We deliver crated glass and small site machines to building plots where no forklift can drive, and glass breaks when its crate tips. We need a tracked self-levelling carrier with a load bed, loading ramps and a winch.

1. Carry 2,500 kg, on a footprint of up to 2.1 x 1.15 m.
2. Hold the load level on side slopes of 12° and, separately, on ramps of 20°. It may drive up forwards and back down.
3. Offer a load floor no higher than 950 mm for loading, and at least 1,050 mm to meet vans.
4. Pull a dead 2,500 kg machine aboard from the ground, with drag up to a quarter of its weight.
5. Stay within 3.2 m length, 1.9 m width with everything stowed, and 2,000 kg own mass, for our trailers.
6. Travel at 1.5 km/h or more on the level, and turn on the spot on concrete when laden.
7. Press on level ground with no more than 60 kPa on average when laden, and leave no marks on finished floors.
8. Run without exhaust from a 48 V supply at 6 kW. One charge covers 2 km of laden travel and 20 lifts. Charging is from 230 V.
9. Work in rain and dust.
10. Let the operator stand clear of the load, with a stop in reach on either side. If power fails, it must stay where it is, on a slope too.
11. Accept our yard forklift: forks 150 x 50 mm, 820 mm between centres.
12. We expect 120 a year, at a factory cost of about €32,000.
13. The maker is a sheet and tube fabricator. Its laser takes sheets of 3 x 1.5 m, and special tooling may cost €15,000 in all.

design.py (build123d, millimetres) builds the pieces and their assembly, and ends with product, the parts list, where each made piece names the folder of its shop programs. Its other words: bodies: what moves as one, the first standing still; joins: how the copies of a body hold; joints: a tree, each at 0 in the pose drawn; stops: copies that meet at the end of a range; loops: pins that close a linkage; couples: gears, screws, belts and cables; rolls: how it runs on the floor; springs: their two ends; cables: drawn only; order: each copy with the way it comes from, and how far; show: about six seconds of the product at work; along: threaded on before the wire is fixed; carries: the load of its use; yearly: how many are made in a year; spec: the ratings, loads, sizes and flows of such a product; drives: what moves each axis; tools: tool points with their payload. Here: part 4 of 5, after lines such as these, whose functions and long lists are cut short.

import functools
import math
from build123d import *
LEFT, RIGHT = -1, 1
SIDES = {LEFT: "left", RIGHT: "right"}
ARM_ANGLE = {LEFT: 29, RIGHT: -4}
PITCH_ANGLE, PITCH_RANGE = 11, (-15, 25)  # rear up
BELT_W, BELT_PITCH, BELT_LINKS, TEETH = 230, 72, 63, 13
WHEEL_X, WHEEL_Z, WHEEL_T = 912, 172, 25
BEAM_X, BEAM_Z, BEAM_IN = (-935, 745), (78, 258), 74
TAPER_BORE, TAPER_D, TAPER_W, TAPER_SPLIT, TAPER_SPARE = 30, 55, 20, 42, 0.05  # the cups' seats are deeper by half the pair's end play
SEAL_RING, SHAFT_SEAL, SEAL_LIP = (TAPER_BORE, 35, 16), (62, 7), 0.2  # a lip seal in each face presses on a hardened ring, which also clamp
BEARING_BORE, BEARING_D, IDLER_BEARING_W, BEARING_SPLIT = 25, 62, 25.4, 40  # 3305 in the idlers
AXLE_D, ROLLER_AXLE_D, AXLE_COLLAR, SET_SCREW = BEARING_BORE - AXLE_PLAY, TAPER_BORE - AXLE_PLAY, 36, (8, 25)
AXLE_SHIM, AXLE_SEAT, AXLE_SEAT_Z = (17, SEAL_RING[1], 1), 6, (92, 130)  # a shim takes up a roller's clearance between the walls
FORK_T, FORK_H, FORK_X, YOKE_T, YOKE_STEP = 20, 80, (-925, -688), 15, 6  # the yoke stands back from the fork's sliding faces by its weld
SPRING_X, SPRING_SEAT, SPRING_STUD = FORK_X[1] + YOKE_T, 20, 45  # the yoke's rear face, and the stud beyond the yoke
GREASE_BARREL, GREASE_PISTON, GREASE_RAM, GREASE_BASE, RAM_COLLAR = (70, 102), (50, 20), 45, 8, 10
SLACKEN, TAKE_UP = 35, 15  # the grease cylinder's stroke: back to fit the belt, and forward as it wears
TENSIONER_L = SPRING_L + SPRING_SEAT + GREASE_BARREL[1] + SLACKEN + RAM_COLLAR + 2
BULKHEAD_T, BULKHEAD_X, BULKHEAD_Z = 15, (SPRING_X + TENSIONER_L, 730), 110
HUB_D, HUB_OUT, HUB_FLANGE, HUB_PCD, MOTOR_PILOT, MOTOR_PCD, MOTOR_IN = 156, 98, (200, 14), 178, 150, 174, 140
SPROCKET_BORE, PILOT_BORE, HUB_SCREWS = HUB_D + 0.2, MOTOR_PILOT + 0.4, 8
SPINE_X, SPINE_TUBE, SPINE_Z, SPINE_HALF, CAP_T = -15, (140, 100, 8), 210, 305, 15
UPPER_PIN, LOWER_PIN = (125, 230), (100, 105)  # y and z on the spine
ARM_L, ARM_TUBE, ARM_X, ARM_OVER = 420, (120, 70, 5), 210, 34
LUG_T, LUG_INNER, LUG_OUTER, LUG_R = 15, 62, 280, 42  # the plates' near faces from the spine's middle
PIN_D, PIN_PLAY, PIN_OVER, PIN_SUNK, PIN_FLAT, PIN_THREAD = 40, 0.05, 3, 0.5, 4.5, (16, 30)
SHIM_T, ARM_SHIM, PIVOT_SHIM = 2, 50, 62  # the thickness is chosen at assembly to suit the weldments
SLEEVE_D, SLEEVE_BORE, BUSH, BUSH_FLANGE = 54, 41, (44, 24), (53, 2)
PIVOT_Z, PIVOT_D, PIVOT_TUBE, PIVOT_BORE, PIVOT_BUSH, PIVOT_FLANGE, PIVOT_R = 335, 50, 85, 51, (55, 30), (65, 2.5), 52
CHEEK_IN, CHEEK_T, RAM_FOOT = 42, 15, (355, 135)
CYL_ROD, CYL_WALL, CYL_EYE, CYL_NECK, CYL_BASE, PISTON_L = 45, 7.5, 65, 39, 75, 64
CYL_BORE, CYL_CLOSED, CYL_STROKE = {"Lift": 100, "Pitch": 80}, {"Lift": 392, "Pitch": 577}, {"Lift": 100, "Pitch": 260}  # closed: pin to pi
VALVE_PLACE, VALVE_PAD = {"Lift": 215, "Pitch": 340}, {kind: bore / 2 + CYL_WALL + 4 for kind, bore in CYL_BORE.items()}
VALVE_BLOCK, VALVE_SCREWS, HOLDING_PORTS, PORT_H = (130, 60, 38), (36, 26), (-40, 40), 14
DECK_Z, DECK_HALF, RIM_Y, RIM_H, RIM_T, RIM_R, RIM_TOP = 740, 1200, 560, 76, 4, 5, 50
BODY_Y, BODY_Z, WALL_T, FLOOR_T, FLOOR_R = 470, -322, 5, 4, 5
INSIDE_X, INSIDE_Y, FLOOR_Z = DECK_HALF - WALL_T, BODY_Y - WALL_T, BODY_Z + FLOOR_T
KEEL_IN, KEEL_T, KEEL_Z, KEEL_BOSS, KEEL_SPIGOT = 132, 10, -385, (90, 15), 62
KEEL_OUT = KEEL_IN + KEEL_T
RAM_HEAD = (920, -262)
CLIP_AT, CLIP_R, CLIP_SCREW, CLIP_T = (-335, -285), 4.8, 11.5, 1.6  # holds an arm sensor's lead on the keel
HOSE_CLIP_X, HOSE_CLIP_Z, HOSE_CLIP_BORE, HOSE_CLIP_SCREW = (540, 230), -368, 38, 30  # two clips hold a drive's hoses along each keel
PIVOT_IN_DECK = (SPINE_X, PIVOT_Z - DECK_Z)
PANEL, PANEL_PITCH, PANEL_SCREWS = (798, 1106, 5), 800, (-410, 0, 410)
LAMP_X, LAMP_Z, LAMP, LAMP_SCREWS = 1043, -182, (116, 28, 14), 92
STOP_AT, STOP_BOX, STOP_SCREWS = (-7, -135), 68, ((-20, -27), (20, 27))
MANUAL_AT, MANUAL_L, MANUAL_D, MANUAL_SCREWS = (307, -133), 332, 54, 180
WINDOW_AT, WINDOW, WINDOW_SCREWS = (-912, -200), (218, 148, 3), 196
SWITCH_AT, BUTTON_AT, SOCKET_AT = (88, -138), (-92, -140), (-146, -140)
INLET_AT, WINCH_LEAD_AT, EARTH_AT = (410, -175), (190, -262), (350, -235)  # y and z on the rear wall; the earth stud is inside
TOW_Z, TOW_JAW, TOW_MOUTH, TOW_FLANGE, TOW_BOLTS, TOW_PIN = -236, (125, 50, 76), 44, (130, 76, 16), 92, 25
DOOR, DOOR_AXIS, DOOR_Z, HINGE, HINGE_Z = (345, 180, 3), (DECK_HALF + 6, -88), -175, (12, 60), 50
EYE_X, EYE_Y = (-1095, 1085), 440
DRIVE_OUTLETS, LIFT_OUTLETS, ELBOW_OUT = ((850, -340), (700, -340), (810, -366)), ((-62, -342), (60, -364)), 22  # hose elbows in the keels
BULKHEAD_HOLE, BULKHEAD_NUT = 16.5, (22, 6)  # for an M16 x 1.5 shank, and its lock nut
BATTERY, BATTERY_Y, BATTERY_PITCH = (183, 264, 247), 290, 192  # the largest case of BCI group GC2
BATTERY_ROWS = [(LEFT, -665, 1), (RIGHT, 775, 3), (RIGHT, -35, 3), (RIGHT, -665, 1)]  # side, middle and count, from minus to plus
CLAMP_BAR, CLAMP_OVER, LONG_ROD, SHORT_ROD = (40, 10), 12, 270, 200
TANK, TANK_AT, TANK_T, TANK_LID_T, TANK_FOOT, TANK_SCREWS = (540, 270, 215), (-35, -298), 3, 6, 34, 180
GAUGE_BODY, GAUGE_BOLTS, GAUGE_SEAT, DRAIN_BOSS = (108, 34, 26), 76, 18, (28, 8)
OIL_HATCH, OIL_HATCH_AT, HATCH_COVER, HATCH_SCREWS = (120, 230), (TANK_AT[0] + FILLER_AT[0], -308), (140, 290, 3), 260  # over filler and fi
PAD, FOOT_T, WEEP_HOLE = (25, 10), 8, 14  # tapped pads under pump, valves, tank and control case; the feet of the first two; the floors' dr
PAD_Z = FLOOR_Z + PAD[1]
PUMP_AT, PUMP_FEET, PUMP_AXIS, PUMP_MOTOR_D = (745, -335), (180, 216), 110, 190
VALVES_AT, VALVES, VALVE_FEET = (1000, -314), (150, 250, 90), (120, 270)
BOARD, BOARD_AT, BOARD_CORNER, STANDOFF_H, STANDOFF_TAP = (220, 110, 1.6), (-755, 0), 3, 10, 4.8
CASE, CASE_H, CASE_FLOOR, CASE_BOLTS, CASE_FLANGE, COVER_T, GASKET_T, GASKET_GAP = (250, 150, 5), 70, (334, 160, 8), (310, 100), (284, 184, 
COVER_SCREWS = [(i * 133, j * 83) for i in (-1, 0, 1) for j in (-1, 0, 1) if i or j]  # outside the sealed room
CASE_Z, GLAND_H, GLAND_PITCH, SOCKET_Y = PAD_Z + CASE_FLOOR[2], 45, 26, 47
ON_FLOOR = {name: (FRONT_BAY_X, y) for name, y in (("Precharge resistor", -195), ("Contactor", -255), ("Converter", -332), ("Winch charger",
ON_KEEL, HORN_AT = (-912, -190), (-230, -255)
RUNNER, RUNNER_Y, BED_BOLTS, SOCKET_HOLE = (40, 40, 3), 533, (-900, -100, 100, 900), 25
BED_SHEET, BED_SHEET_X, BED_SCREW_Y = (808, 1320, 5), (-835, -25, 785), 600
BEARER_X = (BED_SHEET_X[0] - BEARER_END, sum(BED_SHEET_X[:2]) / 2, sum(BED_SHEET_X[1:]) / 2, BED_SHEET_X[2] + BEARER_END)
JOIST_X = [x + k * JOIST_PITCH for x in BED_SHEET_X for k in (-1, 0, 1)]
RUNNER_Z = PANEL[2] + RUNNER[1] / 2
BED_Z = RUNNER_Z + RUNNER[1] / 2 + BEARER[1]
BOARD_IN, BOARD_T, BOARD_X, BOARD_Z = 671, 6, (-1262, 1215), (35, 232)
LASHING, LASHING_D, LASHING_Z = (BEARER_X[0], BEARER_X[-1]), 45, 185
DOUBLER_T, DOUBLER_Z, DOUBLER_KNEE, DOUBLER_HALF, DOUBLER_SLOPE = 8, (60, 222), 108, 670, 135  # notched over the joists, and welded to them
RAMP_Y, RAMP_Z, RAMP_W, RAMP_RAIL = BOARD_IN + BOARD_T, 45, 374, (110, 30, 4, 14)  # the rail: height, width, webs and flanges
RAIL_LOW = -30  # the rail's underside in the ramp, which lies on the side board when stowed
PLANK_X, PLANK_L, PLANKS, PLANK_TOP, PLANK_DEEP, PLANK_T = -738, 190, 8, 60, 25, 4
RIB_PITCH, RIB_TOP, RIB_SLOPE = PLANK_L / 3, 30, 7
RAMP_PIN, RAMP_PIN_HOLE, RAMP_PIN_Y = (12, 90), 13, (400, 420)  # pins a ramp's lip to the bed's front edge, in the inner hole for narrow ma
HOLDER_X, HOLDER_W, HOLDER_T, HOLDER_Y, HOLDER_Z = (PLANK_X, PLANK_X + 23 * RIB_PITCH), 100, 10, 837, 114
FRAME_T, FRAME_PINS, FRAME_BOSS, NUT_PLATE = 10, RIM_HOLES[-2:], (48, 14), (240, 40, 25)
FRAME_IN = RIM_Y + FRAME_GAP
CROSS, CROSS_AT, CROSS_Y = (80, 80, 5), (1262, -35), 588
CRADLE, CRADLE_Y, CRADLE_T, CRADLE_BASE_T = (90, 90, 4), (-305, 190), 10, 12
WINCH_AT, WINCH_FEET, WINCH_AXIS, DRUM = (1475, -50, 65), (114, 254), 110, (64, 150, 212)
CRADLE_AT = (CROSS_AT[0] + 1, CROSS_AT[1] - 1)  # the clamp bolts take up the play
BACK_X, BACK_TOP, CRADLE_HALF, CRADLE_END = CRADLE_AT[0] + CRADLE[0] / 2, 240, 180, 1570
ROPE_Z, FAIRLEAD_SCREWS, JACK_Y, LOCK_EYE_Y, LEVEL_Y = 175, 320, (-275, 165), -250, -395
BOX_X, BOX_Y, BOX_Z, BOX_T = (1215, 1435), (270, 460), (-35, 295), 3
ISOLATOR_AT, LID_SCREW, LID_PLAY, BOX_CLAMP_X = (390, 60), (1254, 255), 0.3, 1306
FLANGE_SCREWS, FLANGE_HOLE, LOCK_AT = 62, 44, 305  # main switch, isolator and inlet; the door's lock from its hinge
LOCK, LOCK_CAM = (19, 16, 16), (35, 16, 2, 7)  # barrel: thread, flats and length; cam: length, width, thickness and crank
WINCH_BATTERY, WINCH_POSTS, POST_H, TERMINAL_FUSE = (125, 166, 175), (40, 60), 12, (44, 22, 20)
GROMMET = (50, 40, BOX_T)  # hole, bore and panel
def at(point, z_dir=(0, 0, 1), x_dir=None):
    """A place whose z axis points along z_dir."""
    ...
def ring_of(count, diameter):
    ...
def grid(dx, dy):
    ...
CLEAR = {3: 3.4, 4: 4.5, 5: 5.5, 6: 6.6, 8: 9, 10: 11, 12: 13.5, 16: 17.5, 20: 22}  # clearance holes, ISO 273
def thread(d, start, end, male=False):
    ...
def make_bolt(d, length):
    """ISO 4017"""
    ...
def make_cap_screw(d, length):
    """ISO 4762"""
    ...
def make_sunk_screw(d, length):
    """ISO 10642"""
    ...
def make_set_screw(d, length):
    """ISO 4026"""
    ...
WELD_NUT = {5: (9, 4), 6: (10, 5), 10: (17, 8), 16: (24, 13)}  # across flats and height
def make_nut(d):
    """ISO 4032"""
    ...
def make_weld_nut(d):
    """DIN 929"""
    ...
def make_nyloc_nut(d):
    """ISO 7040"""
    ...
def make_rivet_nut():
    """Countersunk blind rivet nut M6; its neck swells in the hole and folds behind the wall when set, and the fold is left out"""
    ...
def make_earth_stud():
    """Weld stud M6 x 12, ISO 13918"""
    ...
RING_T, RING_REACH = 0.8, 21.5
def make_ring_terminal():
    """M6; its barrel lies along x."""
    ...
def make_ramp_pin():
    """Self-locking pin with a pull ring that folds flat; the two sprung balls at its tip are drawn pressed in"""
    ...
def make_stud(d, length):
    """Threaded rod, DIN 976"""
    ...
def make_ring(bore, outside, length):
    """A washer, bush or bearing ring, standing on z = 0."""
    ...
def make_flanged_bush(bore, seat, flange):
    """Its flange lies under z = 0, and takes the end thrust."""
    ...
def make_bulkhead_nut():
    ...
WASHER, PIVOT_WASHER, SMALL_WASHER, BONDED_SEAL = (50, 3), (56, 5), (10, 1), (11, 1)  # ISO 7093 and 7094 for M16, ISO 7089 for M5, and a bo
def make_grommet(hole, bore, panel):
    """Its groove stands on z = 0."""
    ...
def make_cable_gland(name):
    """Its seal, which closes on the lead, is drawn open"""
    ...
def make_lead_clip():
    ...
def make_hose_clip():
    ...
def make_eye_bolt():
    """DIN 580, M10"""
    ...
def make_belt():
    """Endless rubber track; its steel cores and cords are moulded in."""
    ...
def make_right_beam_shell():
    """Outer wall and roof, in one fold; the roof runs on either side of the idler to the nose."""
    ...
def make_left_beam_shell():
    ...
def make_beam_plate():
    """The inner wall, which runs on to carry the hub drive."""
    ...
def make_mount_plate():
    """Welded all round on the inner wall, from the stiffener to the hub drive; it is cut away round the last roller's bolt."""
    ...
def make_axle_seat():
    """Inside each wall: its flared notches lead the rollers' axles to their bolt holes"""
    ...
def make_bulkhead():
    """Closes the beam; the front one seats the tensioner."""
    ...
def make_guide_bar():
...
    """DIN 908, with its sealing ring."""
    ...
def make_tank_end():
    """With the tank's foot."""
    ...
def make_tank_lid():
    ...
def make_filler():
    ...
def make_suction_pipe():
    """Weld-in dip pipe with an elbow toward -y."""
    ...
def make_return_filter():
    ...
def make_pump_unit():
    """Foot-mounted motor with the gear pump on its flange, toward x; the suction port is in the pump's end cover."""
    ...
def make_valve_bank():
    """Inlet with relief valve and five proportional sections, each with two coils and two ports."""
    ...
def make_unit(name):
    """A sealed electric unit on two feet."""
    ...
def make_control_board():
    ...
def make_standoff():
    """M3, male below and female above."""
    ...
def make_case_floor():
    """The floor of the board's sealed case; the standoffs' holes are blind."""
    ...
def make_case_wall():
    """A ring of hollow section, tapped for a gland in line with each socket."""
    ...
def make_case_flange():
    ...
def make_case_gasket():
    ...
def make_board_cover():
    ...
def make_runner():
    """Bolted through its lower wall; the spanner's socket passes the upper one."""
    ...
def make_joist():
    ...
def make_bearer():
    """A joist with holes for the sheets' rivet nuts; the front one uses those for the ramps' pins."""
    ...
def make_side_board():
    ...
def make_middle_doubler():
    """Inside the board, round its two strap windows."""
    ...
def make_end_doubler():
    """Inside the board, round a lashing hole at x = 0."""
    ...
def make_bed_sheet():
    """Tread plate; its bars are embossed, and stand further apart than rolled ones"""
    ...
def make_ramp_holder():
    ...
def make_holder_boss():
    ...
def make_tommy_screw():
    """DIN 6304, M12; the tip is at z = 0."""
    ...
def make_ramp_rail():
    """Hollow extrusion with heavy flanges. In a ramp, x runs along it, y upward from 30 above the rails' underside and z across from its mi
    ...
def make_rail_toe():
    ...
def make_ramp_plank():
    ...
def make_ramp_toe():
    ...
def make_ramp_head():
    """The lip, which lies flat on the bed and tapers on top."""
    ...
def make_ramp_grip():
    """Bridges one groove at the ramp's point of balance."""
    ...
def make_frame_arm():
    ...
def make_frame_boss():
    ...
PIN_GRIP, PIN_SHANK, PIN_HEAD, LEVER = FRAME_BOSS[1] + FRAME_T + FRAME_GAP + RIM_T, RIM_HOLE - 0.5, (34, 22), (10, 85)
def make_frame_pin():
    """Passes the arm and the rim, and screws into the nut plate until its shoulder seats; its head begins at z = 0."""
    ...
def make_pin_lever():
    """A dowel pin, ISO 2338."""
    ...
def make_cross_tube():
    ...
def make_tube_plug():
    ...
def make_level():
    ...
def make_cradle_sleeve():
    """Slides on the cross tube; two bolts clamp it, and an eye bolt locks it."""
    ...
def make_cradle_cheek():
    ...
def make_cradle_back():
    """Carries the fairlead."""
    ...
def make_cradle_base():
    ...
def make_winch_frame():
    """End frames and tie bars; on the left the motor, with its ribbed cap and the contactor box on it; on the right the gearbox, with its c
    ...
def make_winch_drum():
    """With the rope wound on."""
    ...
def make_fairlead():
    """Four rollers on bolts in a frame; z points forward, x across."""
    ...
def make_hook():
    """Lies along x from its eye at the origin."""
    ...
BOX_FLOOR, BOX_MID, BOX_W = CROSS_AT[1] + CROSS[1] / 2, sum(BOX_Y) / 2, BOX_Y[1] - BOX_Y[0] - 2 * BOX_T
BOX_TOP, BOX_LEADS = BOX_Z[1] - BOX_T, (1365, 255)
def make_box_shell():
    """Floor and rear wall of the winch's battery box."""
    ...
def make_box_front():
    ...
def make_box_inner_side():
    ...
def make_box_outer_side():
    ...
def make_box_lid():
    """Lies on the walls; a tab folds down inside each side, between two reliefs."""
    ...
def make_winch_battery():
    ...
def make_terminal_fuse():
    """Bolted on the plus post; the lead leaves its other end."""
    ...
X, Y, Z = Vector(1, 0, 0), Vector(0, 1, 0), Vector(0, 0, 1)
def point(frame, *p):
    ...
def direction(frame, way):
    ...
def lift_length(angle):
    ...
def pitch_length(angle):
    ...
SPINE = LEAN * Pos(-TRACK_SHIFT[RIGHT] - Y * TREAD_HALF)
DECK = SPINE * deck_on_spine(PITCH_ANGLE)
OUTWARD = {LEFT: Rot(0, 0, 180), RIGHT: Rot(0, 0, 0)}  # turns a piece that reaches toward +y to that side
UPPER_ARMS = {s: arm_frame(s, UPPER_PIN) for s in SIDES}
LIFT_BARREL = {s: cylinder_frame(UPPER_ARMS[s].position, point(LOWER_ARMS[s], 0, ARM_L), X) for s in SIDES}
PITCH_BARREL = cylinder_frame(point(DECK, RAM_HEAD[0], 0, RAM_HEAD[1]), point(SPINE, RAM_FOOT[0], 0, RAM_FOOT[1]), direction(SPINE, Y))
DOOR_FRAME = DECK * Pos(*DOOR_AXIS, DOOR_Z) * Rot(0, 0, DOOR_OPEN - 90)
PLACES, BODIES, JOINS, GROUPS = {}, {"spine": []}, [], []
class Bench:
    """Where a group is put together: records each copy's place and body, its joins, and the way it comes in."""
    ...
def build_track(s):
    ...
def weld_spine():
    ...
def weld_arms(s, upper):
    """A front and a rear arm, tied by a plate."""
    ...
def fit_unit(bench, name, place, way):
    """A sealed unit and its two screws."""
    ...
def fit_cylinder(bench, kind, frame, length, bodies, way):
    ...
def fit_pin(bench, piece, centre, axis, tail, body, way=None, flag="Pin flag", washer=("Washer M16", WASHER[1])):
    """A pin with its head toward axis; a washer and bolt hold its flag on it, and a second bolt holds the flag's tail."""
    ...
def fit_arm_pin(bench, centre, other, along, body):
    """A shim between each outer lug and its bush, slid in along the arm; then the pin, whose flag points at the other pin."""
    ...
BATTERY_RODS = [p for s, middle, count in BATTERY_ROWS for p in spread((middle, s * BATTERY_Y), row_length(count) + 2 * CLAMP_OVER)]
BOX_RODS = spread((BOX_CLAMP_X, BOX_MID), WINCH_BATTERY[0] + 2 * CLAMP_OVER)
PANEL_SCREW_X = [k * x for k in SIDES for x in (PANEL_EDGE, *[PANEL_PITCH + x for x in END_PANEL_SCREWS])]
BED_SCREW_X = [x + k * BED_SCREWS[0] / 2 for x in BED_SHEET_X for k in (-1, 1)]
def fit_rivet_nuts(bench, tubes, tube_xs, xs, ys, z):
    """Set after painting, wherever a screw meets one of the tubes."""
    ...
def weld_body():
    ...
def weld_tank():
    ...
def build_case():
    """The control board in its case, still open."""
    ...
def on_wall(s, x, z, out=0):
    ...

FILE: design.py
def fit_outside(body):
    """Lamps, switches and fittings on the body's walls."""
    for s in SIDES:
        out, inside = Y * s, [Y * -25 * s, Y * -20 * s, Z * 250]
        body.put("Lamp", [at(on_wall(s, k * LAMP_X, LAMP_Z), out, Z) for k in (-1, 1)], out * 150)
        body.screws("Cap screw M4x10", [on_wall(s, x, z, 5) for k in (-1, 1) for x, z in spread((k * LAMP_X, LAMP_Z), dy=LAMP_SCREWS)], out)
        stop = at(on_wall(s, *STOP_AT), out, X * -s)
        body.step([body.copy(f"Stop {part}", stop) for part in ("base", "lid", "head")], out * 150)
        body.screws("Cap screw M4x16", [point(stop, x, y, -WALL_T) for x, y in STOP_SCREWS], -out, inside[1:])
        body.put("Hose elbow", [at((x, s * KEEL_OUT, z), out, -X) for x, z in DRIVE_OUTLETS + LIFT_OUTLETS], [out * 50, Z * -150])
        clip, tunnel = at((CLIP_AT[0], s * KEEL_IN, CLIP_AT[1]), -out), [out * -40, Z * -200]
        body.screws("Bulkhead nut", [(x, s * KEEL_IN, z) for x, z in DRIVE_OUTLETS + LIFT_OUTLETS], -out, tunnel)
        body.put("Lead clip", clip, tunnel)
        body.screws("Cap screw M5x10", [point(clip, CLIP_SCREW, 0, CLIP_T)], -out, tunnel)
        clips = [at((x, s * KEEL_OUT, HOSE_CLIP_Z), out, Z) for x in HOSE_CLIP_X]
        body.put("Hose clip", clips, [out * 20, Z * -150])
        body.screws("Cap screw M5x10", [point(clip, HOSE_CLIP_SCREW, 0, CLIP_T) for clip in clips], out, [out * 60, Z * -150])
        body.screws("Eye bolt", [(EYE_X[1], s * EYE_Y, BODY_Z)], -Z)
        body.screws("Eye bolt", [(FRONT_EYE[0], s * EYE_Y, FRONT_EYE[1])], -CHAMFER_UP)
    body.put("Manual holder", at(on_wall(LEFT, *MANUAL_AT), -Y), Y * -150)
    body.screws("Bolt M6x20", [on_wall(LEFT, x, z, -WALL_T) for x, z in spread(MANUAL_AT, MANUAL_SCREWS)], Y, [Y * 25, X * -60, Z * 250])
    body.put("Window", at(on_wall(RIGHT, *WINDOW_AT), Y), Y * 150)
    for piece, out in (("Washer M5", WINDOW[2]), ("Cap screw M5x10", WINDOW[2] + SMALL_WASHER[1])):
        body.screws(piece, [on_wall(RIGHT, x, z, out) for x, z in spread(WINDOW_AT, WINDOW_SCREWS)], Y)
    body.screws("Winch socket", [(DECK_HALF, *WINCH_LEAD_AT)], X)
    body.put("Aerial", AERIAL_PLACE, CHAMFER_UP * -100)
    body.screws("Bulkhead nut", [point(AERIAL_PLACE, 0, 0, -FLOOR_T)], CHAMFER_UP, [CHAMFER_UP * 30, X * 60, Z * 300])
    fit_flanged(body, "Main switch", at(on_wall(RIGHT, *SWITCH_AT), Y, Z))
    fit_flanged(body, "Charging inlet", at((DECK_HALF, *INLET_AT), X, Z))
    earth, inward = Vector(INSIDE_X - 1, *EARTH_AT), [X * -25, Z * 300]
    body.put("Ring terminal", at(earth, -X, Y), inward)
    body.screws("Nyloc nut M6", [earth - X * RING_T], -X, inward)
    jaw = Pos(DECK_HALF, 0, TOW_Z)
    body.step([body.copy("Tow jaw", jaw), body.copy("Tow pin", jaw * Pos(TOW_JAW[0], 0, TOW_JAW[2] / 2))], X * 200)
    body.screws("Bolt M16x40", [(DECK_HALF + TOW_FLANGE[2], y, z) for y, z in spread((0, TOW_Z), TOW_BOLTS)], X, X * 200)
    body.screws("Reset button", [on_wall(RIGHT, *BUTTON_AT)], Y)
    body.screws("Remote socket", [on_wall(RIGHT, *SOCKET_AT)], Y)


def fit_flanged(bench, piece, place, screw="Cap screw M5x10"):
    way = direction(place, Z)
    bench.put(piece, place, way * 150)
    bench.screws(screw, [point(place, x, 0, 4) for x, _ in spread((0, 0), FLANGE_SCREWS)], way)


def fit_inside(body):
    """Supply, power pack and controls."""
    up, rim = Z * 400, CASE_Z + CASE_H + CASE_FLANGE[2]
    (resistor, *others) = ON_FLOOR
    fit_unit(body, resistor, Pos(*ON_FLOOR[resistor], FLOOR_Z), up)
    fit_unit(body, "Motor controller", at((ON_KEEL[0], -KEEL_OUT, ON_KEEL[1]), -Y), [Y * -20, up])
    for unit in others:
        fit_unit(body, unit, Pos(*ON_FLOOR[unit], FLOOR_Z), up)
    fit_unit(body, "Charger", at((ON_KEEL[0], KEEL_OUT, ON_KEEL[1]), Y), [Y * 20, up])
    fit_unit(body, "Horn", at((HORN_AT[0], -KEEL_IN, HORN_AT[1]), Y), [Y * 20, up])
    body.mount(build_case(), up)
    body.screws("Bolt M8x16", [(*p, CASE_Z) for p in CASE_HOLES], Z, up)
    body.put("Case gasket", Pos(*BOARD_AT, rim), up)
    body.put("Board cover", Pos(*BOARD_AT, rim + GASKET_GAP), up)
    body.screws("Cap screw M5x12", [(*p, rim + GASKET_GAP + COVER_T) for p in about(BOARD_AT, COVER_SCREWS)], Z, up)
    body.put("Valve bank", Pos(*VALVES_AT, PAD_Z), [Z * 20, X * -15, up])
    body.put("Pump unit", Pos(*PUMP_AT, PAD_Z) * Rot(0, 0, 180), up)
    body.screws("Bolt M8x16", [(*p, PAD_Z + FOOT_T) for p in PUMP_HOLES + VALVE_HOLES], Z, up)
    body.mount(weld_tank(), up)
    body.screws("Bolt M8x12", [(*p, PAD_Z + TANK_T) for p in TANK_HOLES], Z, up)
    top = FLOOR_Z + BATTERY[2]
    for s, middle, count in BATTERY_ROWS:
        body.put("Battery", [Pos(x, s * BATTERY_Y, FLOOR_Z) for x in battery_row(middle, count)], up)
        body.put("Long clamp" if count > 1 else "Short clamp", Pos(middle, s * BATTERY_Y, top), up)
    body.screws("Stud M8x270", [(*p, FLOOR_Z + 1 + LONG_ROD) for p in BATTERY_RODS], Z, up)
    body.screws("Nyloc nut M8", [(*p, top + CLAMP_BAR[1]) for p in BATTERY_RODS], Z, up)


LEAF_OFFSET = 2.5  # the door's outside from its hinge's axis
LEAF = at((math.sqrt((HINGE[0] / 2) ** 2 - LEAF_OFFSET**2), -LEAF_OFFSET, 0), Y)  # its edge lies against the hinges' barrels
LOCK_PLACE = LEAF * Pos(LOCK_AT, 0)


def build_door():
    door = Bench("door", DOOR_FRAME, "door")
    plate = door.put("Door", LEAF, Y * 50)
    door.put("Hinge socket", [Pos(0, 0, k * HINGE_Z) for k in (-1, 1)], X * -50, weld=[plate])
    unlocked, back = LOCK_PLACE * Rot(0, 0, -90), CAM_ROOT - LOCK_CAM[2]
    door.step([door.copy("Cam lock", LOCK_PLACE), door.copy("Lock plug", unlocked, "lock")], Y * 60)
    door.put("Lock nut", LOCK_PLACE * Pos(0, 0, -DOOR[2] - LOCK_NUT[1]), Y * -60)
    door.put("Lock tongue", unlocked * Pos(0, 0, CAM_ROOT), Y * -60, "lock")
    door.screws("Washer M5", [point(LOCK_PLACE, 0, 0, back)], -Y, body="lock")
    door.screws("Cap screw M5x8", [point(LOCK_PLACE, 0, 0, back - SMALL_WASHER[1])], -Y, body="lock")
    return door


def weld_bed():
    bed = Bench("bed", DECK, "deck")
    runners = bed.put("Runner", [Pos(0, s * RUNNER_Y, RUNNER_Z) for s in SIDES], Z * 100)
    bearers = bed.put("Bearer", [Pos(x, 0, BED_Z) for x in BEARER_X], Z * 100, weld=runners)
    joists = bed.put("Joist", [Pos(x, 0, BED_Z) for x in JOIST_X], Z * 100, weld=runners)
    for s in SIDES:
        out, inner = Y * s, s * (BOARD_IN - DOUBLER_T / 2)
        board = bed.put("Side board", Pos(0, s * (BOARD_IN + BOARD_T / 2)), out * 80, weld=bearers + joists)
        bed.put("Middle doubler", Pos(0, inner), Z * 200, weld=[board, *[tube for tube, x in zip(bearers + joists, [*BEARER_X, *JOIST_X]) if abs(x) < DOUBLER_HALF]])
        for k, end in zip(SIDES, (0, -1)):
            bed.put("End doubler", Pos(LASHING[end], inner) * OUTWARD[k], Z * 200, weld=[board, bearers[end], joists[end]])
        for x in HOLDER_X:
            holder = bed.put("Ramp holder", Pos(x, 0) * OUTWARD[s], out * 180, weld=[board])
            bed.screws("Holder boss", [(x, s * (HOLDER_Y - HOLDER_T), HOLDER_Z)], -out, Z * 160, weld=[holder])
    fit_rivet_nuts(bed, bearers, BEARER_X, BED_SCREW_X, (-BED_SCREW_Y, BED_SCREW_Y), BED_Z)
    return bed


def weld_ramp(s):
    ramp = Bench(f"{SIDES[s]} ramp", DECK * Pos(0, s * (RAMP_Y - RAIL_LOW), RAMP_Z + RAMP_W / 2) * Rot(90 - 90 * s, 0, 0), "deck")
    edges = [k * (RAMP_W - RAMP_RAIL[1]) / 2 for k in (-1, 1)]
    rails = ramp.put("Ramp rail", [Pos(0, 0, z) for z in edges], Y * 100)
    toes = [ramp.put("Rail toe", Pos(0, 0, z), Y * 100, weld=[rail]) for z, rail in zip(edges, rails)]
    last = ramp.put("Ramp toe", Pos(), Y * 100, weld=rails + toes)
    planks = []
    for k in range(PLANKS):
        last = ramp.put("Ramp plank", Pos(PLANK_X + k * PLANK_L, 0), Y * 100, weld=[*rails, last])
        planks.append(last)
    ramp.put("Ramp head", Pos(), X * 220, weld=rails)
    ramp.put("Ramp grip", at((PLANK_X + 16.5 * RIB_PITCH, PLANK_TOP, 0), Y), Y * 60, weld=[planks[5]])
    return ramp


WINCH = Pos(*WINCH_AT)
MINUS_POST, PLUS_POST = (Vector(BOX_CLAMP_X + WINCH_POSTS[0], BOX_MID + k * WINCH_POSTS[1], BOX_FLOOR + BOX_T + WINCH_BATTERY[2] + POST_H) for k in (-1, 1))


def build_cradle():
    cradle = Bench("cradle", DECK, "deck")
    tube = cradle.put("Cradle sleeve", Pos(CRADLE_AT[0], 0, CRADLE_AT[1]), Z * 150)
    back = cradle.put("Cradle back", Pos(0, WINCH_AT[1]) * Pos(BACK_X, 0), X * 100, weld=[tube])
    base = cradle.put("Cradle base", Pos(0, *WINCH_AT[1:]), X * 300, weld=[back])
    cradle.put("Cradle cheek", [Pos(0, WINCH_AT[1] + s * CRADLE_HALF) for s in SIDES], X * 300, weld=[tube, back, base])
    cradle.screws("Weld nut M16", [(BACK_X, y, CRADLE_AT[1]) for y in JACK_Y], X, X * 300, weld=[tube])
    cradle.screws("Weld nut M10", [(CROSS_AT[0], LOCK_EYE_Y, CRADLE_AT[1] + CRADLE[1] / 2)], Z, Z * 300, weld=[tube])
    return cradle


def build_winch_frame():
    frame = Bench("winch frame", DECK, "deck")
    tube = frame.put("Cross tube", Pos(CROSS_AT[0], 0, CROSS_AT[1]), Z * 150)
    frame.mount(build_cradle(), Y * -850)
    for s in SIDES:
        arm = frame.put("Frame arm", Pos(0, s * (FRAME_IN + FRAME_T / 2)), Y * 80 * s, weld=[tube])
        frame.screws("Frame boss", [(x, s * (FRAME_IN + FRAME_T), -RIM_H / 2) for x in FRAME_PINS], Y * s, weld=[arm])
    shell = frame.put("Box shell", Pos(0, BOX_MID), Z * 350, weld=[tube])
    frame.put("Box frame", Pos(BOX_CLAMP_X, BOX_MID, BOX_FLOOR + BOX_T), Z * 350, weld=[shell])
    front = frame.put("Box front", Pos(BOX_X[0], BOX_MID), X * -100, weld=[shell])
    for piece, y in (("Box inner side", BOX_Y[0] + BOX_T / 2), ("Box outer side", BOX_Y[1] - BOX_T / 2)):
        frame.put(piece, Pos(0, y), Z * 380, weld=[tube, shell, front])
    frame.screws("Weld nut M5", [(BOX_X[1] - BOX_T, y, z) for y, z in spread(ISOLATOR_AT, FLANGE_SCREWS)], -X, [X * -20, Z * 300], weld=[shell])

    for s in SIDES:
        frame.screws("Tube plug", [(CROSS_AT[0], s * CROSS_Y, CROSS_AT[1])], Y * s, press=[tube])
    top, tip = CROSS_AT[1] + CROSS[1] / 2, CROSS_AT[0] + CROSS[0] / 2
    frame.put("Level", Pos(CROSS_AT[0], LEVEL_Y, top), Z * 350, glue=[tube])
    frame.put("Eye bolt", Pos(CROSS_AT[0], LOCK_EYE_Y, CRADLE_AT[1] + CRADLE[1] / 2 + WELD_NUT[10][1]), Z * 350)
    for n, y in enumerate(JACK_Y, 1):
        jack = Bench(f"clamp bolt {n}", DECK, "deck")
        jack.screws("Bolt M16x100", [(tip + 100, y, CRADLE_AT[1])], X)
        jack.screws("Nut M16", [(BACK_X + WELD_NUT[16][1], y, CRADLE_AT[1])], X, X * -60)
        frame.mount(jack, X * 300)
    fairlead = at((BACK_X, WINCH_AT[1], ROPE_Z), -X)
    frame.put("Fairlead", fairlead, X * -150)
    frame.screws("Cap screw M10x16", [point(fairlead, x, 0, 5) for x, _ in spread((0, 0), FAIRLEAD_SCREWS)], -X)
    frame.step([frame.copy("Winch", WINCH), frame.copy("Winch drum", WINCH * at((0, 0, WINCH_AXIS), Y), "drum")], Z * 350)
    frame.screws("Bolt M10x30", [point(WINCH, x, y, -CRADLE_BASE_T) for x, y in grid(*WINCH_FEET)], -Z, Z * -180)

    fit_flanged(frame, "Isolator", at((BOX_X[1], *ISOLATOR_AT), X), "Cap screw M5x12")
    floor = BOX_FLOOR + BOX_T
    frame.put("Winch battery", Pos(BOX_CLAMP_X, BOX_MID, floor), Z * 350)
    frame.put("Box clamp", Pos(BOX_CLAMP_X, BOX_MID, floor + WINCH_BATTERY[2]), Z * 200)
    frame.screws("Stud M8x200", [(*p, floor + 1 + SHORT_ROD) for p in BOX_RODS], Z, Z * 350)
    frame.screws("Nyloc nut M8", [(*p, floor + WINCH_BATTERY[2] + CLAMP_BAR[1]) for p in BOX_RODS], Z, Z * 150)
    frame.put("Terminal fuse", Pos(PLUS_POST), Z * 200)
    frame.screws("Cap screw M6x30", [PLUS_POST + Z * TERMINAL_FUSE[2]], Z)
    frame.screws("Grommet", [(BOX_LEADS[0], BOX_Y[0], BOX_LEADS[1])], Y, Y * -30)
    lid = Bench("box lid", DECK, "deck")
    sheet = lid.put("Box lid", Pos(0, BOX_MID), Z * 120)
    for s in SIDES:
        lid.screws("Weld nut M6", [(LID_SCREW[0], BOX_MID + s * (BOX_W / 2 - LID_PLAY - BOX_T), LID_SCREW[1])], Y * -s, Y * -40 * s, weld=[sheet])
    frame.mount(lid, Z * 120)
    for s, y in zip(SIDES, BOX_Y):
        frame.screws("Bolt M6x12", [(LID_SCREW[0], y, LID_SCREW[1])], Y * s, [Y * 25 * s, Z * 150])
    return frame


HOOK_AT, PLUG_AT = (BACK_X - 78, WINCH_AT[1], ROPE_Z - 45), (1335, 380, -490)  # the hook is wound in, and hangs in front of the fairlead
ROPE_END = (*HOOK_AT[:2], HOOK_AT[2] + 12)


def build_carrier():
    """The order of assembly."""
    line = Bench("carrier", SPINE, "spine")
    line.mount(weld_spine(), Z * 400)
    for s, side in SIDES.items():
        along = direction(SPINE.inverse() * UPPER_ARMS[s], Y)
        upper, lower = (Vector(SPINE_X, s * y, z) for y, z in (UPPER_PIN, LOWER_PIN))
        line.mount(weld_arms(s, upper=False), along * 250)
        fit_arm_pin(line, lower, upper, along, "spine")
        fit_cylinder(line, "Lift", LIFT_BARREL[s], lift_length(ARM_ANGLE[s]), (f"{side} barrel", f"{side} rod"), [Y * 60 * s, Z * 400])
        line.mount(weld_arms(s, upper=True), Z * 400)
        fit_arm_pin(line, upper, lower, along, "spine")
        line.mount(build_track(s), Y * 400 * s)
        for centre, other in ((upper, lower), (lower, upper)):
            fit_arm_pin(line, centre + along * ARM_L, other + along * ARM_L, -along, f"{side} track")

    line.frame, line.body = DECK, "deck"
    body = Bench("equipped body", DECK, "deck")
    body.mount(weld_body(), Z * 500)
    fit_outside(body)
    line.mount(body, Z * 600)
    pivot = Vector(PIVOT_IN_DECK[0], 0, PIVOT_IN_DECK[1])
    line.screws("Pivot shim", [pivot + Y * (s * (KEEL_IN - SHIM_T / 2) - SHIM_T / 2) for s in SIDES], Y, Z * 500)
    fit_pin(line, "Pivot pin", pivot, -Y, X, "deck", flag="Pivot flag", washer=("Pivot washer", PIVOT_WASHER[1]))
    fit_cylinder(line, "Pitch", PITCH_BARREL, pitch_length(PITCH_ANGLE), ("pitch barrel", "pitch rod"), [X * 100, Z * -400])
    fit_pin(line, "Head pin", (RAM_HEAD[0], 0, RAM_HEAD[1]), -Y, -X, "deck", way=[Y * -295, Z * 400])
    line.frame = SPINE
    fit_pin(line, "Foot pin", (RAM_FOOT[0], 0, RAM_FOOT[1]), -Y, Z, "spine")
    line.frame = DECK
    fit_inside(line)
    line.mount(build_door(), [Z * 25, X * 100])

    line.put("Middle panel", Pos(), Z * 100)
    line.put("End panel", [Pos(k * PANEL_PITCH, 0) * OUTWARD[k] for k in SIDES], Z * 100)
    line.screws("Sunk screw M6x20", [(x, y, PANEL[2]) for x in PANEL_SCREW_X for y in PANEL_SCREWS], Z)
    line.put("Hatch cover", Pos(*OIL_HATCH_AT, PANEL[2]), Z * 100)
    line.screws("Bolt M6x10", [(*p, PANEL[2] + HATCH_COVER[2]) for p in spread(OIL_HATCH_AT, dy=HATCH_SCREWS)], Z)
    line.mount(weld_bed(), Z * 300)
    line.screws("Bolt M10x25", [(x, s * RUNNER_Y, PANEL[2] + RUNNER[2]) for x in BED_BOLTS for s in SIDES], Z, Z * 300)
    line.put("Bed sheet", [Pos(x, 0, BED_Z) for x in BED_SHEET_X], Z * 200)
    line.screws("Sunk screw M6x20", [(x, s * BED_SCREW_Y, BED_Z + BED_SHEET[2]) for x in BED_SCREW_X for s in SIDES], Z, Z * 200)
    line.screws("Ramp pin", [(BEARER_X[0], s * RAMP_PIN_Y[0], BED_Z + BED_SHEET[2]) for s in SIDES], Z, rests=["Bed sheet-1"])

    line.mount(build_winch_frame(), X * 500)
    for s in SIDES:
        for x, turn in zip(FRAME_PINS, (40, 5) if s == LEFT else (90, 145)):
            place = at((x, s * (FRAME_IN + FRAME_T + FRAME_BOSS[1]), -RIM_H / 2), Y * s) * Rot(0, 0, -s * turn)
            handle = Bench(f"frame pin {len(PLACES.get('Frame pin', [])) + 1}", DECK * place, "deck")
            handle.put("Pin lever", at((PIN_HEAD[0] / 2 + 3, 0, PIN_HEAD[1] / 2), -X), X * -120, press=[handle.put("Frame pin", Pos(), Z * 100)])
            line.mount(handle, Y * 300 * s)
        line.mount(weld_ramp(s), Z * 420)
        line.put("Tommy screw", [at((x, s * (RAMP_Y - RAIL_LOW + PLANK_TOP), HOLDER_Z), Y * s, (1, 0, slope)) for x, slope in zip(HOLDER_X, (0.4, 0.7))], Y * 160 * s)
    line.put("Hook", at(HOOK_AT, X, -Z), Z * 200, "hook")
    line.put("Mains plug", Pos(PLUG_AT), Z * -100, "plug")
    return GROUPS + line.steps


ORDER = build_carrier()


def copies(piece, shape):
    return [place * shape for place in PLACES[piece]]


if __name__ == "__main__":
    assembly = Compound(children=[
        *copies("Spine tube", make_spine_tube()),  # Spine tube
        *copies("Cross plate", make_cross_plate()),  # Cross plate
        *copies("Spine cap", make_spine_cap()),  # Spine cap
        *copies("Cheek", make_cheek()),  # Cheek
        *copies("Pivot tube", make_pivot_tube()),  # Pivot tube
        *copies("Pivot bush", make_flanged_bush(PIVOT_D, PIVOT_BUSH, PIVOT_FLANGE)),  # Pivot bush
        *copies("Lower arm", make_lower_arm()),  # Lower arm
        *copies("Arm sleeve", make_arm_sleeve()),  # Arm sleeve
        *copies("Belly plate", make_belly_plate()),  # Belly plate
        *copies("Arm bush", make_flanged_bush(PIN_D, BUSH, BUSH_FLANGE)),  # Arm bush
        *copies("Arm shim", make_ring(PIN_D, ARM_SHIM, SHIM_T)),  # Arm shim
        *copies("Arm pin", make_arm_pin()),  # Arm pin
        *copies("Pin flag", make_pin_flag()),  # Pin flag
        *copies("Washer M16", make_ring(17, *WASHER)),  # Washer M16
        *copies("Bolt M16x25", make_bolt(16, 25)),  # Bolt M16x25
        *copies("Bolt M8x20", make_bolt(8, 20)),  # Bolt M8x20
        *copies("Lift barrel", make_barrel("Lift", LUG_INNER)),  # Lift barrel
        *copies("Lift rod", make_rod("Lift", LUG_INNER)),  # Lift rod
        *copies("Holding valve", make_holding_valve()),  # Holding valve
        *copies("Cap screw M6x45", make_cap_screw(6, 45)),  # Cap screw M6x45
        *copies("Front arm", make_front_arm()),  # Front arm
        *copies("Rear arm", make_rear_arm()),  # Rear arm
        *copies("Arm bridge", make_arm_bridge()),  # Arm bridge
        *copies("Diaphragm", make_diaphragm()),  # Diaphragm
        *copies("Stop block", make_stop_block()),  # Stop block
        *copies("Rear block", make_rear_block()),  # Rear block
        *copies("Inclinometer", make_unit("Inclinometer")),  # Inclinometer
        *copies("Cap screw M4x8", make_cap_screw(4, 8)),  # Cap screw M4x8
        *copies("Sensor cover", make_sensor_cover()),  # Sensor cover
        *copies("Cap screw M5x8", make_cap_screw(5, 8)),  # Cap screw M5x8
        *copies("Hose clamp", make_hose_clamp()),  # Hose clamp
        *copies("Cap screw M5x45", make_cap_screw(5, 45)),  # Cap screw M5x45
        *copies("Beam plate", make_beam_plate()),  # Beam plate
        *copies("Left beam shell", make_left_beam_shell()),  # Left beam shell
        *copies("Bulkhead", make_bulkhead()),  # Bulkhead
        *copies("Guide bar", make_guide_bar()),  # Guide bar
        *copies("Nose tie", make_nose_tie()),  # Nose tie
        *copies("Axle seat", make_axle_seat()),  # Axle seat
        *copies("Stiffener", make_stiffener()),  # Stiffener
        *copies("Stiffener cap", make_stiffener_cap()),  # Stiffener cap
        *copies("Track lug", make_track_lug()),  # Track lug
        *copies("Slider strip", make_slider_strip()),  # Slider strip
        *copies("Mount plate", make_mount_plate()),  # Mount plate
        *copies("Guard post", make_guard_post()),  # Guard post
        *copies("Idler hub", make_idler_hub()),  # Idler hub
        *copies("Idler disc", make_idler_disc()),  # Idler disc
        *copies("Idler sleeve", make_idler_sleeve()),  # Idler sleeve
        *copies("Idler bearing inner ring", make_ring(BEARING_BORE, BEARING_SPLIT, IDLER_BEARING_W)),  # Idler bearing inner ring
        *copies("Idler bearing outer ring", make_ring(BEARING_SPLIT + 0.1, BEARING_D, IDLER_BEARING_W)),  # Idler bearing outer ring

        *copies("Bearing inner ring", make_ring(TAPER_BORE, TAPER_SPLIT, TAPER_W)),  # Bearing inner ring
        *copies("Bearing outer ring", make_ring(TAPER_SPLIT + 0.1, TAPER_D, TAPER_W)),  # Bearing outer ring
        *copies("Seal ring", make_ring(*SEAL_RING)),  # Seal ring
        *copies("Shaft seal", make_shaft_seal()),  # Shaft seal
        *copies("Spacer", make_spacer()),  # Spacer
        *copies("Yoke", make_yoke()),  # Yoke
        *copies("Fork plate", make_fork_plate()),  # Fork plate
        *copies("Recoil spring", make_recoil_spring()),  # Recoil spring
        *copies("Tensioner", make_tensioner()),  # Tensioner
        *copies("Tensioner ram", make_tensioner_ram()),  # Tensioner ram
        *copies("Nut M20", make_nut(20)),  # Nut M20
        *copies("Idler axle", make_idler_axle()),  # Idler axle
        *copies("Set screw M8x25", make_set_screw(*SET_SCREW)),  # Set screw M8x25
        *copies("Roller axle", make_roller_axle()),  # Roller axle
        *copies("Roller", make_roller()),  # Roller
        *copies("Axle shim", make_ring(*AXLE_SHIM)),  # Axle shim
        *copies("Bolt M16x35", make_bolt(16, 35)),  # Bolt M16x35
        *copies("Drive motor", make_drive_motor()),  # Drive motor
        *copies("Drive hub", make_drive_hub()),  # Drive hub
        *copies("Sprocket", make_sprocket()),  # Sprocket
        *copies("Cap screw M10x40", make_cap_screw(10, 40)),  # Cap screw M10x40
        *copies("Motor guard", make_motor_guard()),  # Motor guard
        *copies("Bolt M8x16", make_bolt(8, 16)),  # Bolt M8x16
        *copies("Slider", make_slider()),  # Slider
        *copies("Sunk screw M6x25", make_sunk_screw(6, 25)),  # Sunk screw M6x25
        *copies("Nyloc nut M6", make_nyloc_nut(6)),  # Nyloc nut M6
        *copies("Grease cover", make_grease_cover()),  # Grease cover
        *copies("Bolt M6x10", make_bolt(6, 10)),  # Bolt M6x10
        *copies("Belt", make_belt()),  # Belt
        *copies("Right beam shell", make_right_beam_shell()),  # Right beam shell
        *copies("Keel", make_keel()),  # Keel
        *copies("Fork pocket", make_fork_pocket()),  # Fork pocket
        *copies("Front floor", make_front_floor()),  # Front floor
        *copies("Battery floor", make_battery_floor()),  # Battery floor
        *copies("Pump floor", make_pump_floor()),  # Pump floor
        *copies("Keel boss", make_keel_boss()),  # Keel boss
        *copies("Long frame", make_long_frame()),  # Long frame
        *copies("Short frame", make_short_frame()),  # Short frame
        *copies("Pad", make_pad()),  # Pad
        *copies("Weld nut M10", make_weld_nut(10)),  # Weld nut M10
        *copies("Tank floor", make_tank_floor()),  # Tank floor
        *copies("Rear floor", make_rear_floor()),  # Rear floor
        *copies("Left wall", make_left_wall()),  # Left wall
        *copies("Right wall", make_right_wall()),  # Right wall
        *copies("Stop pad", make_stop_pad()),  # Stop pad
        *copies("Cross member", make_cross_member()),  # Cross member
        *copies("Front wall", make_front_wall()),  # Front wall
        *copies("Rear wall", make_rear_wall()),  # Rear wall
        *copies("Tow plate", make_tow_plate()),  # Tow plate
        *copies("Earth stud", make_earth_stud()),  # Earth stud
        *copies("Rim", make_rim()),  # Rim
        *copies("Nut plate", make_nut_plate()),  # Nut plate
        *copies("Hinge pin", make_hinge_pin()),  # Hinge pin
        *copies("Rivet nut", make_rivet_nut()),  # Rivet nut
        *copies("Lamp", make_lamp()),  # Lamp
        *copies("Cap screw M4x10", make_cap_screw(4, 10)),  # Cap screw M4x10
        *copies("Stop base", make_stop_base()),  # Stop base
        *copies("Stop lid", make_stop_lid()),  # Stop lid
        *copies("Stop head", make_stop_head()),  # Stop head
        *copies("Cap screw M4x16", make_cap_screw(4, 16)),  # Cap screw M4x16
        *copies("Hose elbow", make_hose_elbow()),  # Hose elbow
        *copies("Bulkhead nut", make_bulkhead_nut()),  # Bulkhead nut
        *copies("Lead clip", make_lead_clip()),  # Lead clip
        *copies("Hose clip", make_hose_clip()),  # Hose clip
        *copies("Cap screw M5x10", make_cap_screw(5, 10)),  # Cap screw M5x10
        *copies("Eye bolt", make_eye_bolt()),  # Eye bolt
        *copies("Manual holder", make_manual_holder()),  # Manual holder
        *copies("Bolt M6x20", make_bolt(6, 20)),  # Bolt M6x20
        *copies("Window", make_window()),  # Window
        *copies("Washer M5", make_ring(5.3, *SMALL_WASHER)),  # Washer M5
        *copies("Winch socket", make_winch_socket()),  # Winch socket
        *copies("Aerial", make_aerial()),  # Aerial
        *copies("Main switch", make_main_switch()),  # Main switch
        *copies("Charging inlet", make_charging_inlet()),  # Charging inlet
        *copies("Ring terminal", make_ring_terminal()),  # Ring terminal
        *copies("Tow jaw", make_tow_jaw()),  # Tow jaw
        *copies("Tow pin", make_tow_pin()),  # Tow pin
        *copies("Bolt M16x40", make_bolt(16, 40)),  # Bolt M16x40
        *copies("Reset button", make_reset_button()),  # Reset button
        *copies("Remote socket", make_remote_socket()),  # Remote socket
        *copies("Pivot pin", make_pivot_pin()),  # Pivot pin
        *copies("Pivot shim", make_ring(PIVOT_D, PIVOT_SHIM, SHIM_T)),  # Pivot shim
        *copies("Pivot flag", make_pivot_flag()),  # Pivot flag
        *copies("Pivot washer", make_ring(CLEAR[16], *PIVOT_WASHER)),  # Pivot washer
        *copies("Pitch barrel", make_barrel("Pitch", KEEL_IN)),  # Pitch barrel
        *copies("Pitch rod", make_rod("Pitch", CHEEK_IN)),  # Pitch rod
        *copies("Head pin", make_head_pin()),  # Head pin
        *copies("Foot pin", make_foot_pin()),  # Foot pin
        *copies("Motor controller", make_unit("Motor controller")),  # Motor controller
        *copies("Cap screw M6x12", make_cap_screw(6, 12)),  # Cap screw M6x12
        *copies("Charger", make_unit("Charger")),  # Charger
        *copies("Precharge resistor", make_unit("Precharge resistor")),  # Precharge resistor
        *copies("Contactor", make_unit("Contactor")),  # Contactor
        *copies("Fuse holder", make_unit("Fuse holder")),  # Fuse holder
        *copies("Converter", make_unit("Converter")),  # Converter
        *copies("Winch charger", make_unit("Winch charger")),  # Winch charger
        *copies("Radio receiver", make_unit("Radio receiver")),  # Radio receiver
        *copies("Horn", make_unit("Horn")),  # Horn
        *copies("Case floor", make_case_floor()),  # Case floor
        *copies("Case wall", make_case_wall()),  # Case wall
        *copies("Case flange", make_case_flange()),  # Case flange
        *copies("Standoff", make_standoff()),  # Standoff
        *copies("Control board", make_control_board()),  # Control board
        *copies("Cap screw M3x6", make_cap_screw(3, 6)),  # Cap screw M3x6
        *copies("Small gland", make_cable_gland("Small gland")),  # Small gland
        *copies("Cable gland", make_cable_gland("Cable gland")),  # Cable gland
        *copies("Case gasket", make_case_gasket()),  # Case gasket
        *copies("Board cover", make_board_cover()),  # Board cover
        *copies("Pump unit", make_pump_unit()),  # Pump unit
        *copies("Valve bank", make_valve_bank()),  # Valve bank
        *copies("Tank shell", make_tank_shell()),  # Tank shell
        *copies("Tank baffle", make_tank_baffle()),  # Tank baffle
        *copies("Drain boss", make_ring(16, *DRAIN_BOSS)),  # Drain boss
        *copies("Tank end", make_tank_end()),  # Tank end
        *copies("Tank lid", make_tank_lid()),  # Tank lid
        *copies("Filler", make_filler()),  # Filler
        *copies("Suction pipe", make_suction_pipe()),  # Suction pipe
        *copies("Return filter", make_return_filter()),  # Return filter
        *copies("Bonded seal", make_ring(6.7, *BONDED_SEAL)),  # Bonded seal
        *copies("Bolt M6x16", make_bolt(6, 16)),  # Bolt M6x16
        *copies("Drain plug", make_drain_plug()),  # Drain plug
        *copies("Level gauge", make_level_gauge()),  # Level gauge
        *copies("Gauge bolt", make_bolt(10, 30)),  # Gauge bolt
        *copies("Bolt M8x12", make_bolt(8, 12)),  # Bolt M8x12
        *copies("Battery", make_battery()),  # Battery
        *copies("Long clamp", make_long_clamp()),  # Long clamp
        *copies("Short clamp", make_short_clamp()),  # Short clamp
        *copies("Stud M8x270", make_stud(8, 270)),  # Stud M8x270
        *copies("Nyloc nut M8", make_nyloc_nut(8)),  # Nyloc nut M8
        *copies("Door", make_door()),  # Door
        *copies("Hinge socket", make_hinge_socket()),  # Hinge socket
        *copies("Cam lock", make_cam_lock()),  # Cam lock
        *copies("Lock plug", make_lock_plug()),  # Lock plug
        *copies("Lock nut", make_lock_nut()),  # Lock nut
        *copies("Lock tongue", make_lock_tongue()),  # Lock tongue
        *copies("Middle panel", make_middle_panel()),  # Middle panel
        *copies("End panel", make_end_panel()),  # End panel
        *copies("Sunk screw M6x20", make_sunk_screw(6, 20)),  # Sunk screw M6x20
        *copies("Hatch cover", make_hatch_cover()),  # Hatch cover
        *copies("Runner", make_runner()),  # Runner
        *copies("Bearer", make_bearer()),  # Bearer
        *copies("Joist", make_joist()),  # Joist
        *copies("Side board", make_side_board()),  # Side board
        *copies("Middle doubler", make_middle_doubler()),  # Middle doubler
        *copies("End doubler", make_end_doubler()),  # End doubler
        *copies("Ramp holder", make_ramp_holder()),  # Ramp holder
        *copies("Holder boss", make_holder_boss()),  # Holder boss
        *copies("Bolt M10x25", make_bolt(10, 25)),  # Bolt M10x25
        *copies("Bed sheet", make_bed_sheet()),  # Bed sheet
        *copies("Ramp pin", make_ramp_pin()),  # Ramp pin
        *copies("Cross tube", make_cross_tube()),  # Cross tube
        *copies("Cradle sleeve", make_cradle_sleeve()),  # Cradle sleeve
        *copies("Cradle back", make_cradle_back()),  # Cradle back
        *copies("Cradle base", make_cradle_base()),  # Cradle base
        *copies("Cradle cheek", make_cradle_cheek()),  # Cradle cheek
        *copies("Weld nut M16", make_weld_nut(16)),  # Weld nut M16
        *copies("Frame arm", make_frame_arm()),  # Frame arm
        *copies("Frame boss", make_frame_boss()),  # Frame boss
        *copies("Box shell", make_box_shell()),  # Box shell
        *copies("Box frame", make_box_frame()),  # Box frame
        *copies("Box front", make_box_front()),  # Box front
        *copies("Box inner side", make_box_inner_side()),  # Box inner side
        *copies("Box outer side", make_box_outer_side()),  # Box outer side
        *copies("Weld nut M5", make_weld_nut(5)),  # Weld nut M5
        *copies("Tube plug", make_tube_plug()),  # Tube plug
        *copies("Level", make_level()),  # Level
        *copies("Bolt M16x100", make_bolt(16, 100)),  # Bolt M16x100
        *copies("Nut M16", make_nut(16)),  # Nut M16
        *copies("Fairlead", make_fairlead()),  # Fairlead
        *copies("Cap screw M10x16", make_cap_screw(10, 16)),  # Cap screw M10x16
        *copies("Winch", make_winch_frame()),  # Winch
        *copies("Winch drum", make_winch_drum()),  # Winch drum
        *copies("Bolt M10x30", make_bolt(10, 30)),  # Bolt M10x30
        *copies("Winch battery", make_winch_battery()),  # Winch battery
        *copies("Box clamp", make_box_clamp()),  # Box clamp
        *copies("Stud M8x200", make_stud(8, 200)),  # Stud M8x200
        *copies("Terminal fuse", make_terminal_fuse()),  # Terminal fuse
        *copies("Cap screw M6x30", make_cap_screw(6, 30)),  # Cap screw M6x30
        *copies("Grommet", make_grommet(*GROMMET)),  # Grommet
        *copies("Isolator", make_isolator()),  # Isolator
        *copies("Cap screw M5x12", make_cap_screw(5, 12)),  # Cap screw M5x12
        *copies("Box lid", make_box_lid()),  # Box lid
        *copies("Weld nut M6", make_weld_nut(6)),  # Weld nut M6
        *copies("Bolt M6x12", make_bolt(6, 12)),  # Bolt M6x12
        *copies("Frame pin", make_frame_pin()),  # Frame pin
        *copies("Pin lever", make_pin_lever()),  # Pin lever
        *copies("Ramp rail", make_ramp_rail()),  # Ramp rail
        *copies("Rail toe", make_rail_toe()),  # Rail toe
        *copies("Ramp toe", make_ramp_toe()),  # Ramp toe
        *copies("Ramp plank", make_ramp_plank()),  # Ramp plank
        *copies("Ramp head", make_ramp_head()),  # Ramp head
        *copies("Ramp grip", make_ramp_grip()),  # Ramp grip
        *copies("Tommy screw", make_tommy_screw()),  # Tommy screw
        *copies("Hook", make_hook()),  # Hook
        *copies("Mains plug", make_mains_plug()),  # Mains plug
    ])


# ================================================================ product

S355, BLACK, RED, ZINC = "structural steel S355", "#1b1c1f paint", "#d3271c paint", "zinc steel"
MADE = {
    (S355, BLACK): ["Beam plate", "Left beam shell", "Right beam shell", "Bulkhead", "Guide bar", "Nose tie", "Stiffener", "Stiffener cap", "Track lug", "Slider strip", "Guard post", "Mount plate", "Axle seat", "Idler hub", "Yoke",
                    "Fork plate", "Stop block", "Rear block", "Diaphragm", "Hatch cover", "Case floor", "Case wall", "Case flange", "Board cover", "Tank baffle",
                    "Motor guard", "Grease cover", "Spine tube", "Cross plate", "Spine cap", "Cheek", "Pivot tube", "Lower arm", "Front arm", "Rear arm", "Arm sleeve", "Arm bridge", "Belly plate", "Door",
                    "Middle panel", "End panel", "Runner", "Bearer", "Joist", "Side board", "Middle doubler", "End doubler", "Ramp holder", "Holder boss", "Cross tube", "Cradle sleeve", "Cradle back", "Cradle base",
                    "Cradle cheek", "Frame arm", "Frame boss", "Box shell", "Box front", "Box inner side", "Box outer side", "Box lid", "Box frame", "Long clamp", "Short clamp", "Box clamp", "Tank shell", "Tank end", "Tank lid"],
    (S355, RED): ["Keel", "Keel boss", "Fork pocket", "Front floor", "Battery floor", "Pump floor", "Tank floor", "Left wall", "Right wall", "Front wall", "Rear wall", "Cross member", "Rim", "Nut plate", "Long frame", "Short frame",
                  "Rear floor", "Pad", "Stop pad", "Tow plate"],
    (S355, ZINC): ["Spacer", "Idler sleeve", "Pin flag", "Pivot flag"],
    ("steel DC01", BLACK): ["Sensor cover"],
    ("rubber EPDM", "black rubber"): ["Case gasket"],
    ("steel C45", BLACK): ["Roller"],
    ("steel C45", ZINC): ["Roller axle", "Frame pin"],
    ("wear steel 450 HB", BLACK): ["Sprocket", "Idler disc"],
    ("alloy steel 42CrMo4", ZINC): ["Idler axle"],
    ("alloy steel 42CrMo4", "chrome"): ["Arm pin", "Pivot pin", "Foot pin", "Head pin"],
    ("spring steel", BLACK): ["Recoil spring"],
    ("HDPE", "black plastic"): ["Slider"],
    ("acrylic", "#8b979c plastic"): ["Window"],
    ("aluminium 5052-H32", "aluminium"): ["Bed sheet", "Ramp grip"],
    ("aluminium 6061-T6", "#d9dadb aluminium"): ["Ramp rail", "Rail toe", "Ramp toe", "Ramp plank", "Ramp head"],
    ("FR4", "green plastic"): ["Control board"],
}


def bought(name, material, finish, grams, *threads):
    return {"bought": name, "material": material, "finish": finish, "grams": grams, **({"threads": list(threads)} if threads else {})}


def fine(d, z0, z1, male=True, pitch=1.5):
    return {"male": male, "d": d, "pitch": pitch, "from": [0, 0, z0], "to": [0, 0, z1]}


def pad_threads(kind):
    return [thread(6, (x, y, VALVE_PAD[kind]), (x, y, VALVE_PAD[kind] - 9)) for x, y in about((VALVE_PLACE[kind], 0), grid(*VALVE_SCREWS))]


HUB_DRIVE = "hydraulic travel drive: two-speed piston motor 20 / 10 cm3 with automatic shift, spring brake, 45:1 planetary gearbox, 200 bar"
LIFT_CYLINDER, PITCH_CYLINDER = (f"hydraulic cylinder {bore}/{CYL_ROD} x {CYL_STROKE[kind]}, bushed eyes for 40 mm pins, valve pad, 280 bar" for kind, bore in CYL_BORE.items())
BEARING, COUPLING, CAM_LOCK = "tapered roller bearing 33006, 30 x 55 x 20", "pin coupling 25 mm, two-bolt flange, 30 kN", "cam lock 19 x 16, quarter turn, with detents"
IDLER_BEARING, TENSIONER = "double-row ball bearing 3305-2RS C3, 25 x 62 x 25.4", f"grease track tensioner {GREASE_PISTON[0]} x {SLACKEN + TAKE_UP}, with fill and bleed valve, spring guide and M20 studs"
WINCH_UNIT = "electric winch 20 kN: DC motor 12 V 1.6 kW, 200:1 planetary gearbox with load brake, 15 m rope"
STOP_STATION = "emergency stop button in a 68 mm box with rear entry, 2 NC, 12 V"
BOUGHT = {
    "Belt": bought(f"rubber track belt {BELT_W} x {BELT_PITCH} x {BELT_LINKS}, steel cored, non-marking", "rubber", "#b5b2a2 rubber", 66000),
    "Drive motor": bought(HUB_DRIVE, "cast iron", BLACK, 15500, *[thread(10, (x, y, -BEAM_IN), (x, y, HUB_FLANGE[1] - BEAM_IN)) for x, y in ring_of(HUB_SCREWS, MOTOR_PCD)]),
    "Drive hub": bought(HUB_DRIVE, "cast iron", BLACK, 15500, *[thread(10, (x, y, -WHEEL_T / 2), (x, y, -WHEEL_T / 2 - HUB_FLANGE[1])) for x, y in ring_of(HUB_SCREWS, HUB_PCD)]),
    "Tensioner": bought(TENSIONER, "steel", BLACK, 6500, thread(20, (0, 0, -YOKE_T), (0, 0, -YOKE_T - SPRING_STUD), True)),
    "Tensioner ram": bought(TENSIONER, "steel", BLACK, 1500, thread(20, (0, 0, TENSIONER_L + BULKHEAD_T), (0, 0, TENSIONER_L + RAM_STUD), True)),
    "Idler bearing inner ring": bought(IDLER_BEARING, "bearing steel 100Cr6", "steel", 120),
    "Idler bearing outer ring": bought(IDLER_BEARING, "bearing steel 100Cr6", "steel", 230),
    "Bearing inner ring": bought(BEARING, "bearing steel 100Cr6", "steel", 130),
    "Bearing outer ring": bought(BEARING, "bearing steel 100Cr6", "steel", 75),
    "Seal ring": bought("hardened and ground sleeve IR 30 x 35 x 16", "bearing steel 100Cr6", "steel", 32),
    "Shaft seal": bought("rotary shaft seal DIN 3760 AS 35 x 62 x 7, with dust lip", "rubber NBR", "black rubber", 22),
    "Arm bush": bought("wrapped composite flanged bush 40 x 44 x 26, flange 53 x 2", "mild steel strip with sintered bronze and PTFE lining", "tin-plated steel", 60),
    "Pivot bush": bought("wrapped composite flanged bush 50 x 55 x 32.5, flange 65 x 2.5", "mild steel strip with sintered bronze and PTFE lining", "tin-plated steel", 120),
    "Axle shim": bought("shim washer 17 x 35 x 1", "steel", "steel", 5.8),
    "Arm shim": bought("shim ring DIN 988 40 x 50 x 2", "steel", "steel", 11),
    "Pivot shim": bought("shim ring DIN 988 50 x 62 x 2", "steel", "steel", 17),
    "Lift barrel": bought(LIFT_CYLINDER, "steel", BLACK, 14500, *pad_threads("Lift")),
    "Lift rod": bought(LIFT_CYLINDER, "steel, hard chromed", "chrome", 8500),
    "Pitch barrel": bought(PITCH_CYLINDER, "steel", BLACK, 17000, *pad_threads("Pitch")),
    "Pitch rod": bought(PITCH_CYLINDER, "steel, hard chromed", "chrome", 9000),
    "Holding valve": bought("twin counterbalance valve, flanged, 40 l/min, set to 260 bar", "steel", ZINC, 2300),
    "Hose clamp": bought("block clamp for two hoses of 17 mm and one of 12", "PP", "#3f6fa8 plastic", 70),
    "Hose elbow": bought("hydraulic bulkhead elbow M16 x 1.5, 24 degree cone", "steel", ZINC, 140, fine(16, 0, -ELBOW_SHANK)),
    "Bulkhead nut": bought("bulkhead lock nut M16 x 1.5", "steel", ZINC, 10, fine(16, 0, BULKHEAD_NUT[1], False)),
    "Pump unit": bought("three-phase pump motor 48 V 6 kW, 26 N m to 2200 rpm, 4000 rpm at most, with speed sensor, thermistor and 8 cm3 gear pump, 200 bar", "steel", BLACK, 40000),
    "Valve bank": bought("proportional valve bank, 5 sections, 12 V coils of 1.5 A at most, relief valve 200 bar, one port relief 140 bar", "cast iron", "dark grey paint", 16000),
    "Filler": bought("weld-in filler neck with breather cap", "steel", ZINC, 300),
    "Suction pipe": bought("weld-in suction pipe with elbow G 1", "steel", ZINC, 450),
    "Level gauge": bought("oil level gauge with thermometer, bolt centres 76", "PA6", "clear", 90),
    "Gauge bolt": bought("the level gauge's hollow bolt M10 x 30, with its seals", "steel", ZINC, 24, thread(10, (0, 0, 0), (0, 0, -30), True)),
    "Drain boss": bought("weld-on boss M16 x 1.5", "mild steel S235", BLACK, 26, fine(16, 0, DRAIN_BOSS[1], False)),
    "Drain plug": bought("magnetic drain plug DIN 908 M16 x 1.5, with sealing ring", "steel", ZINC, 24, fine(16, 0, -10)),
    "Return filter": bought("tank-top return filter 60 l/min, 25 um", "aluminium", "aluminium", 900),
    "Battery": bought("AGM battery 6 V 220 Ah, size GC2", "PP", "dark grey plastic", 30000),
    "Winch battery": bought("high-rate AGM battery 12 V 28 Ah", "PP", "dark grey plastic", 9500, thread(6, (*WINCH_POSTS, WINCH_BATTERY[2] + POST_H), (*WINCH_POSTS, WINCH_BATTERY[2]))),
    "Terminal fuse": bought("two-way battery terminal fuse holder with fuses of 200 A and 15 A, 58 V", "PA6", "red plastic", 90),
    "Motor controller": bought("three-phase motor controller 48 V 300 A, with CAN", "aluminium", "aluminium", 2200),
    "Charger": bought("battery charger 230 V to 48 V 25 A, with mains fuse, charge display and drive interlock contact", "aluminium", "aluminium", 3800),
    "Contactor": bought("main contactor 48 V 300 A, coil 12 V 1 A, with a mirror contact", "PA6", "black plastic", 650),
    "Precharge resistor": bought("precharge resistor 100 ohm 50 W in an aluminium case, with leads and a 2 A fuse at the live lead's ring terminal", "aluminium", "aluminium", 60),
    "Fuse holder": bought("four-way fuse holder with fuses of 200 A, 40 A, 10 A and 5 A, 80 V", "PA6", "black plastic", 220),
    "Converter": bought("DC converter 48 V to 13.8 V 15 A, short-circuit proof", "aluminium", "aluminium", 400),
    "Winch charger": bought("isolated battery-to-battery charger 48 V to 14.4 V 10 A, with low-voltage cut-off", "aluminium", "aluminium", 600),
    "Horn": bought("electronic horn 12 V 0.5 A", "PA6", "black plastic", 150),
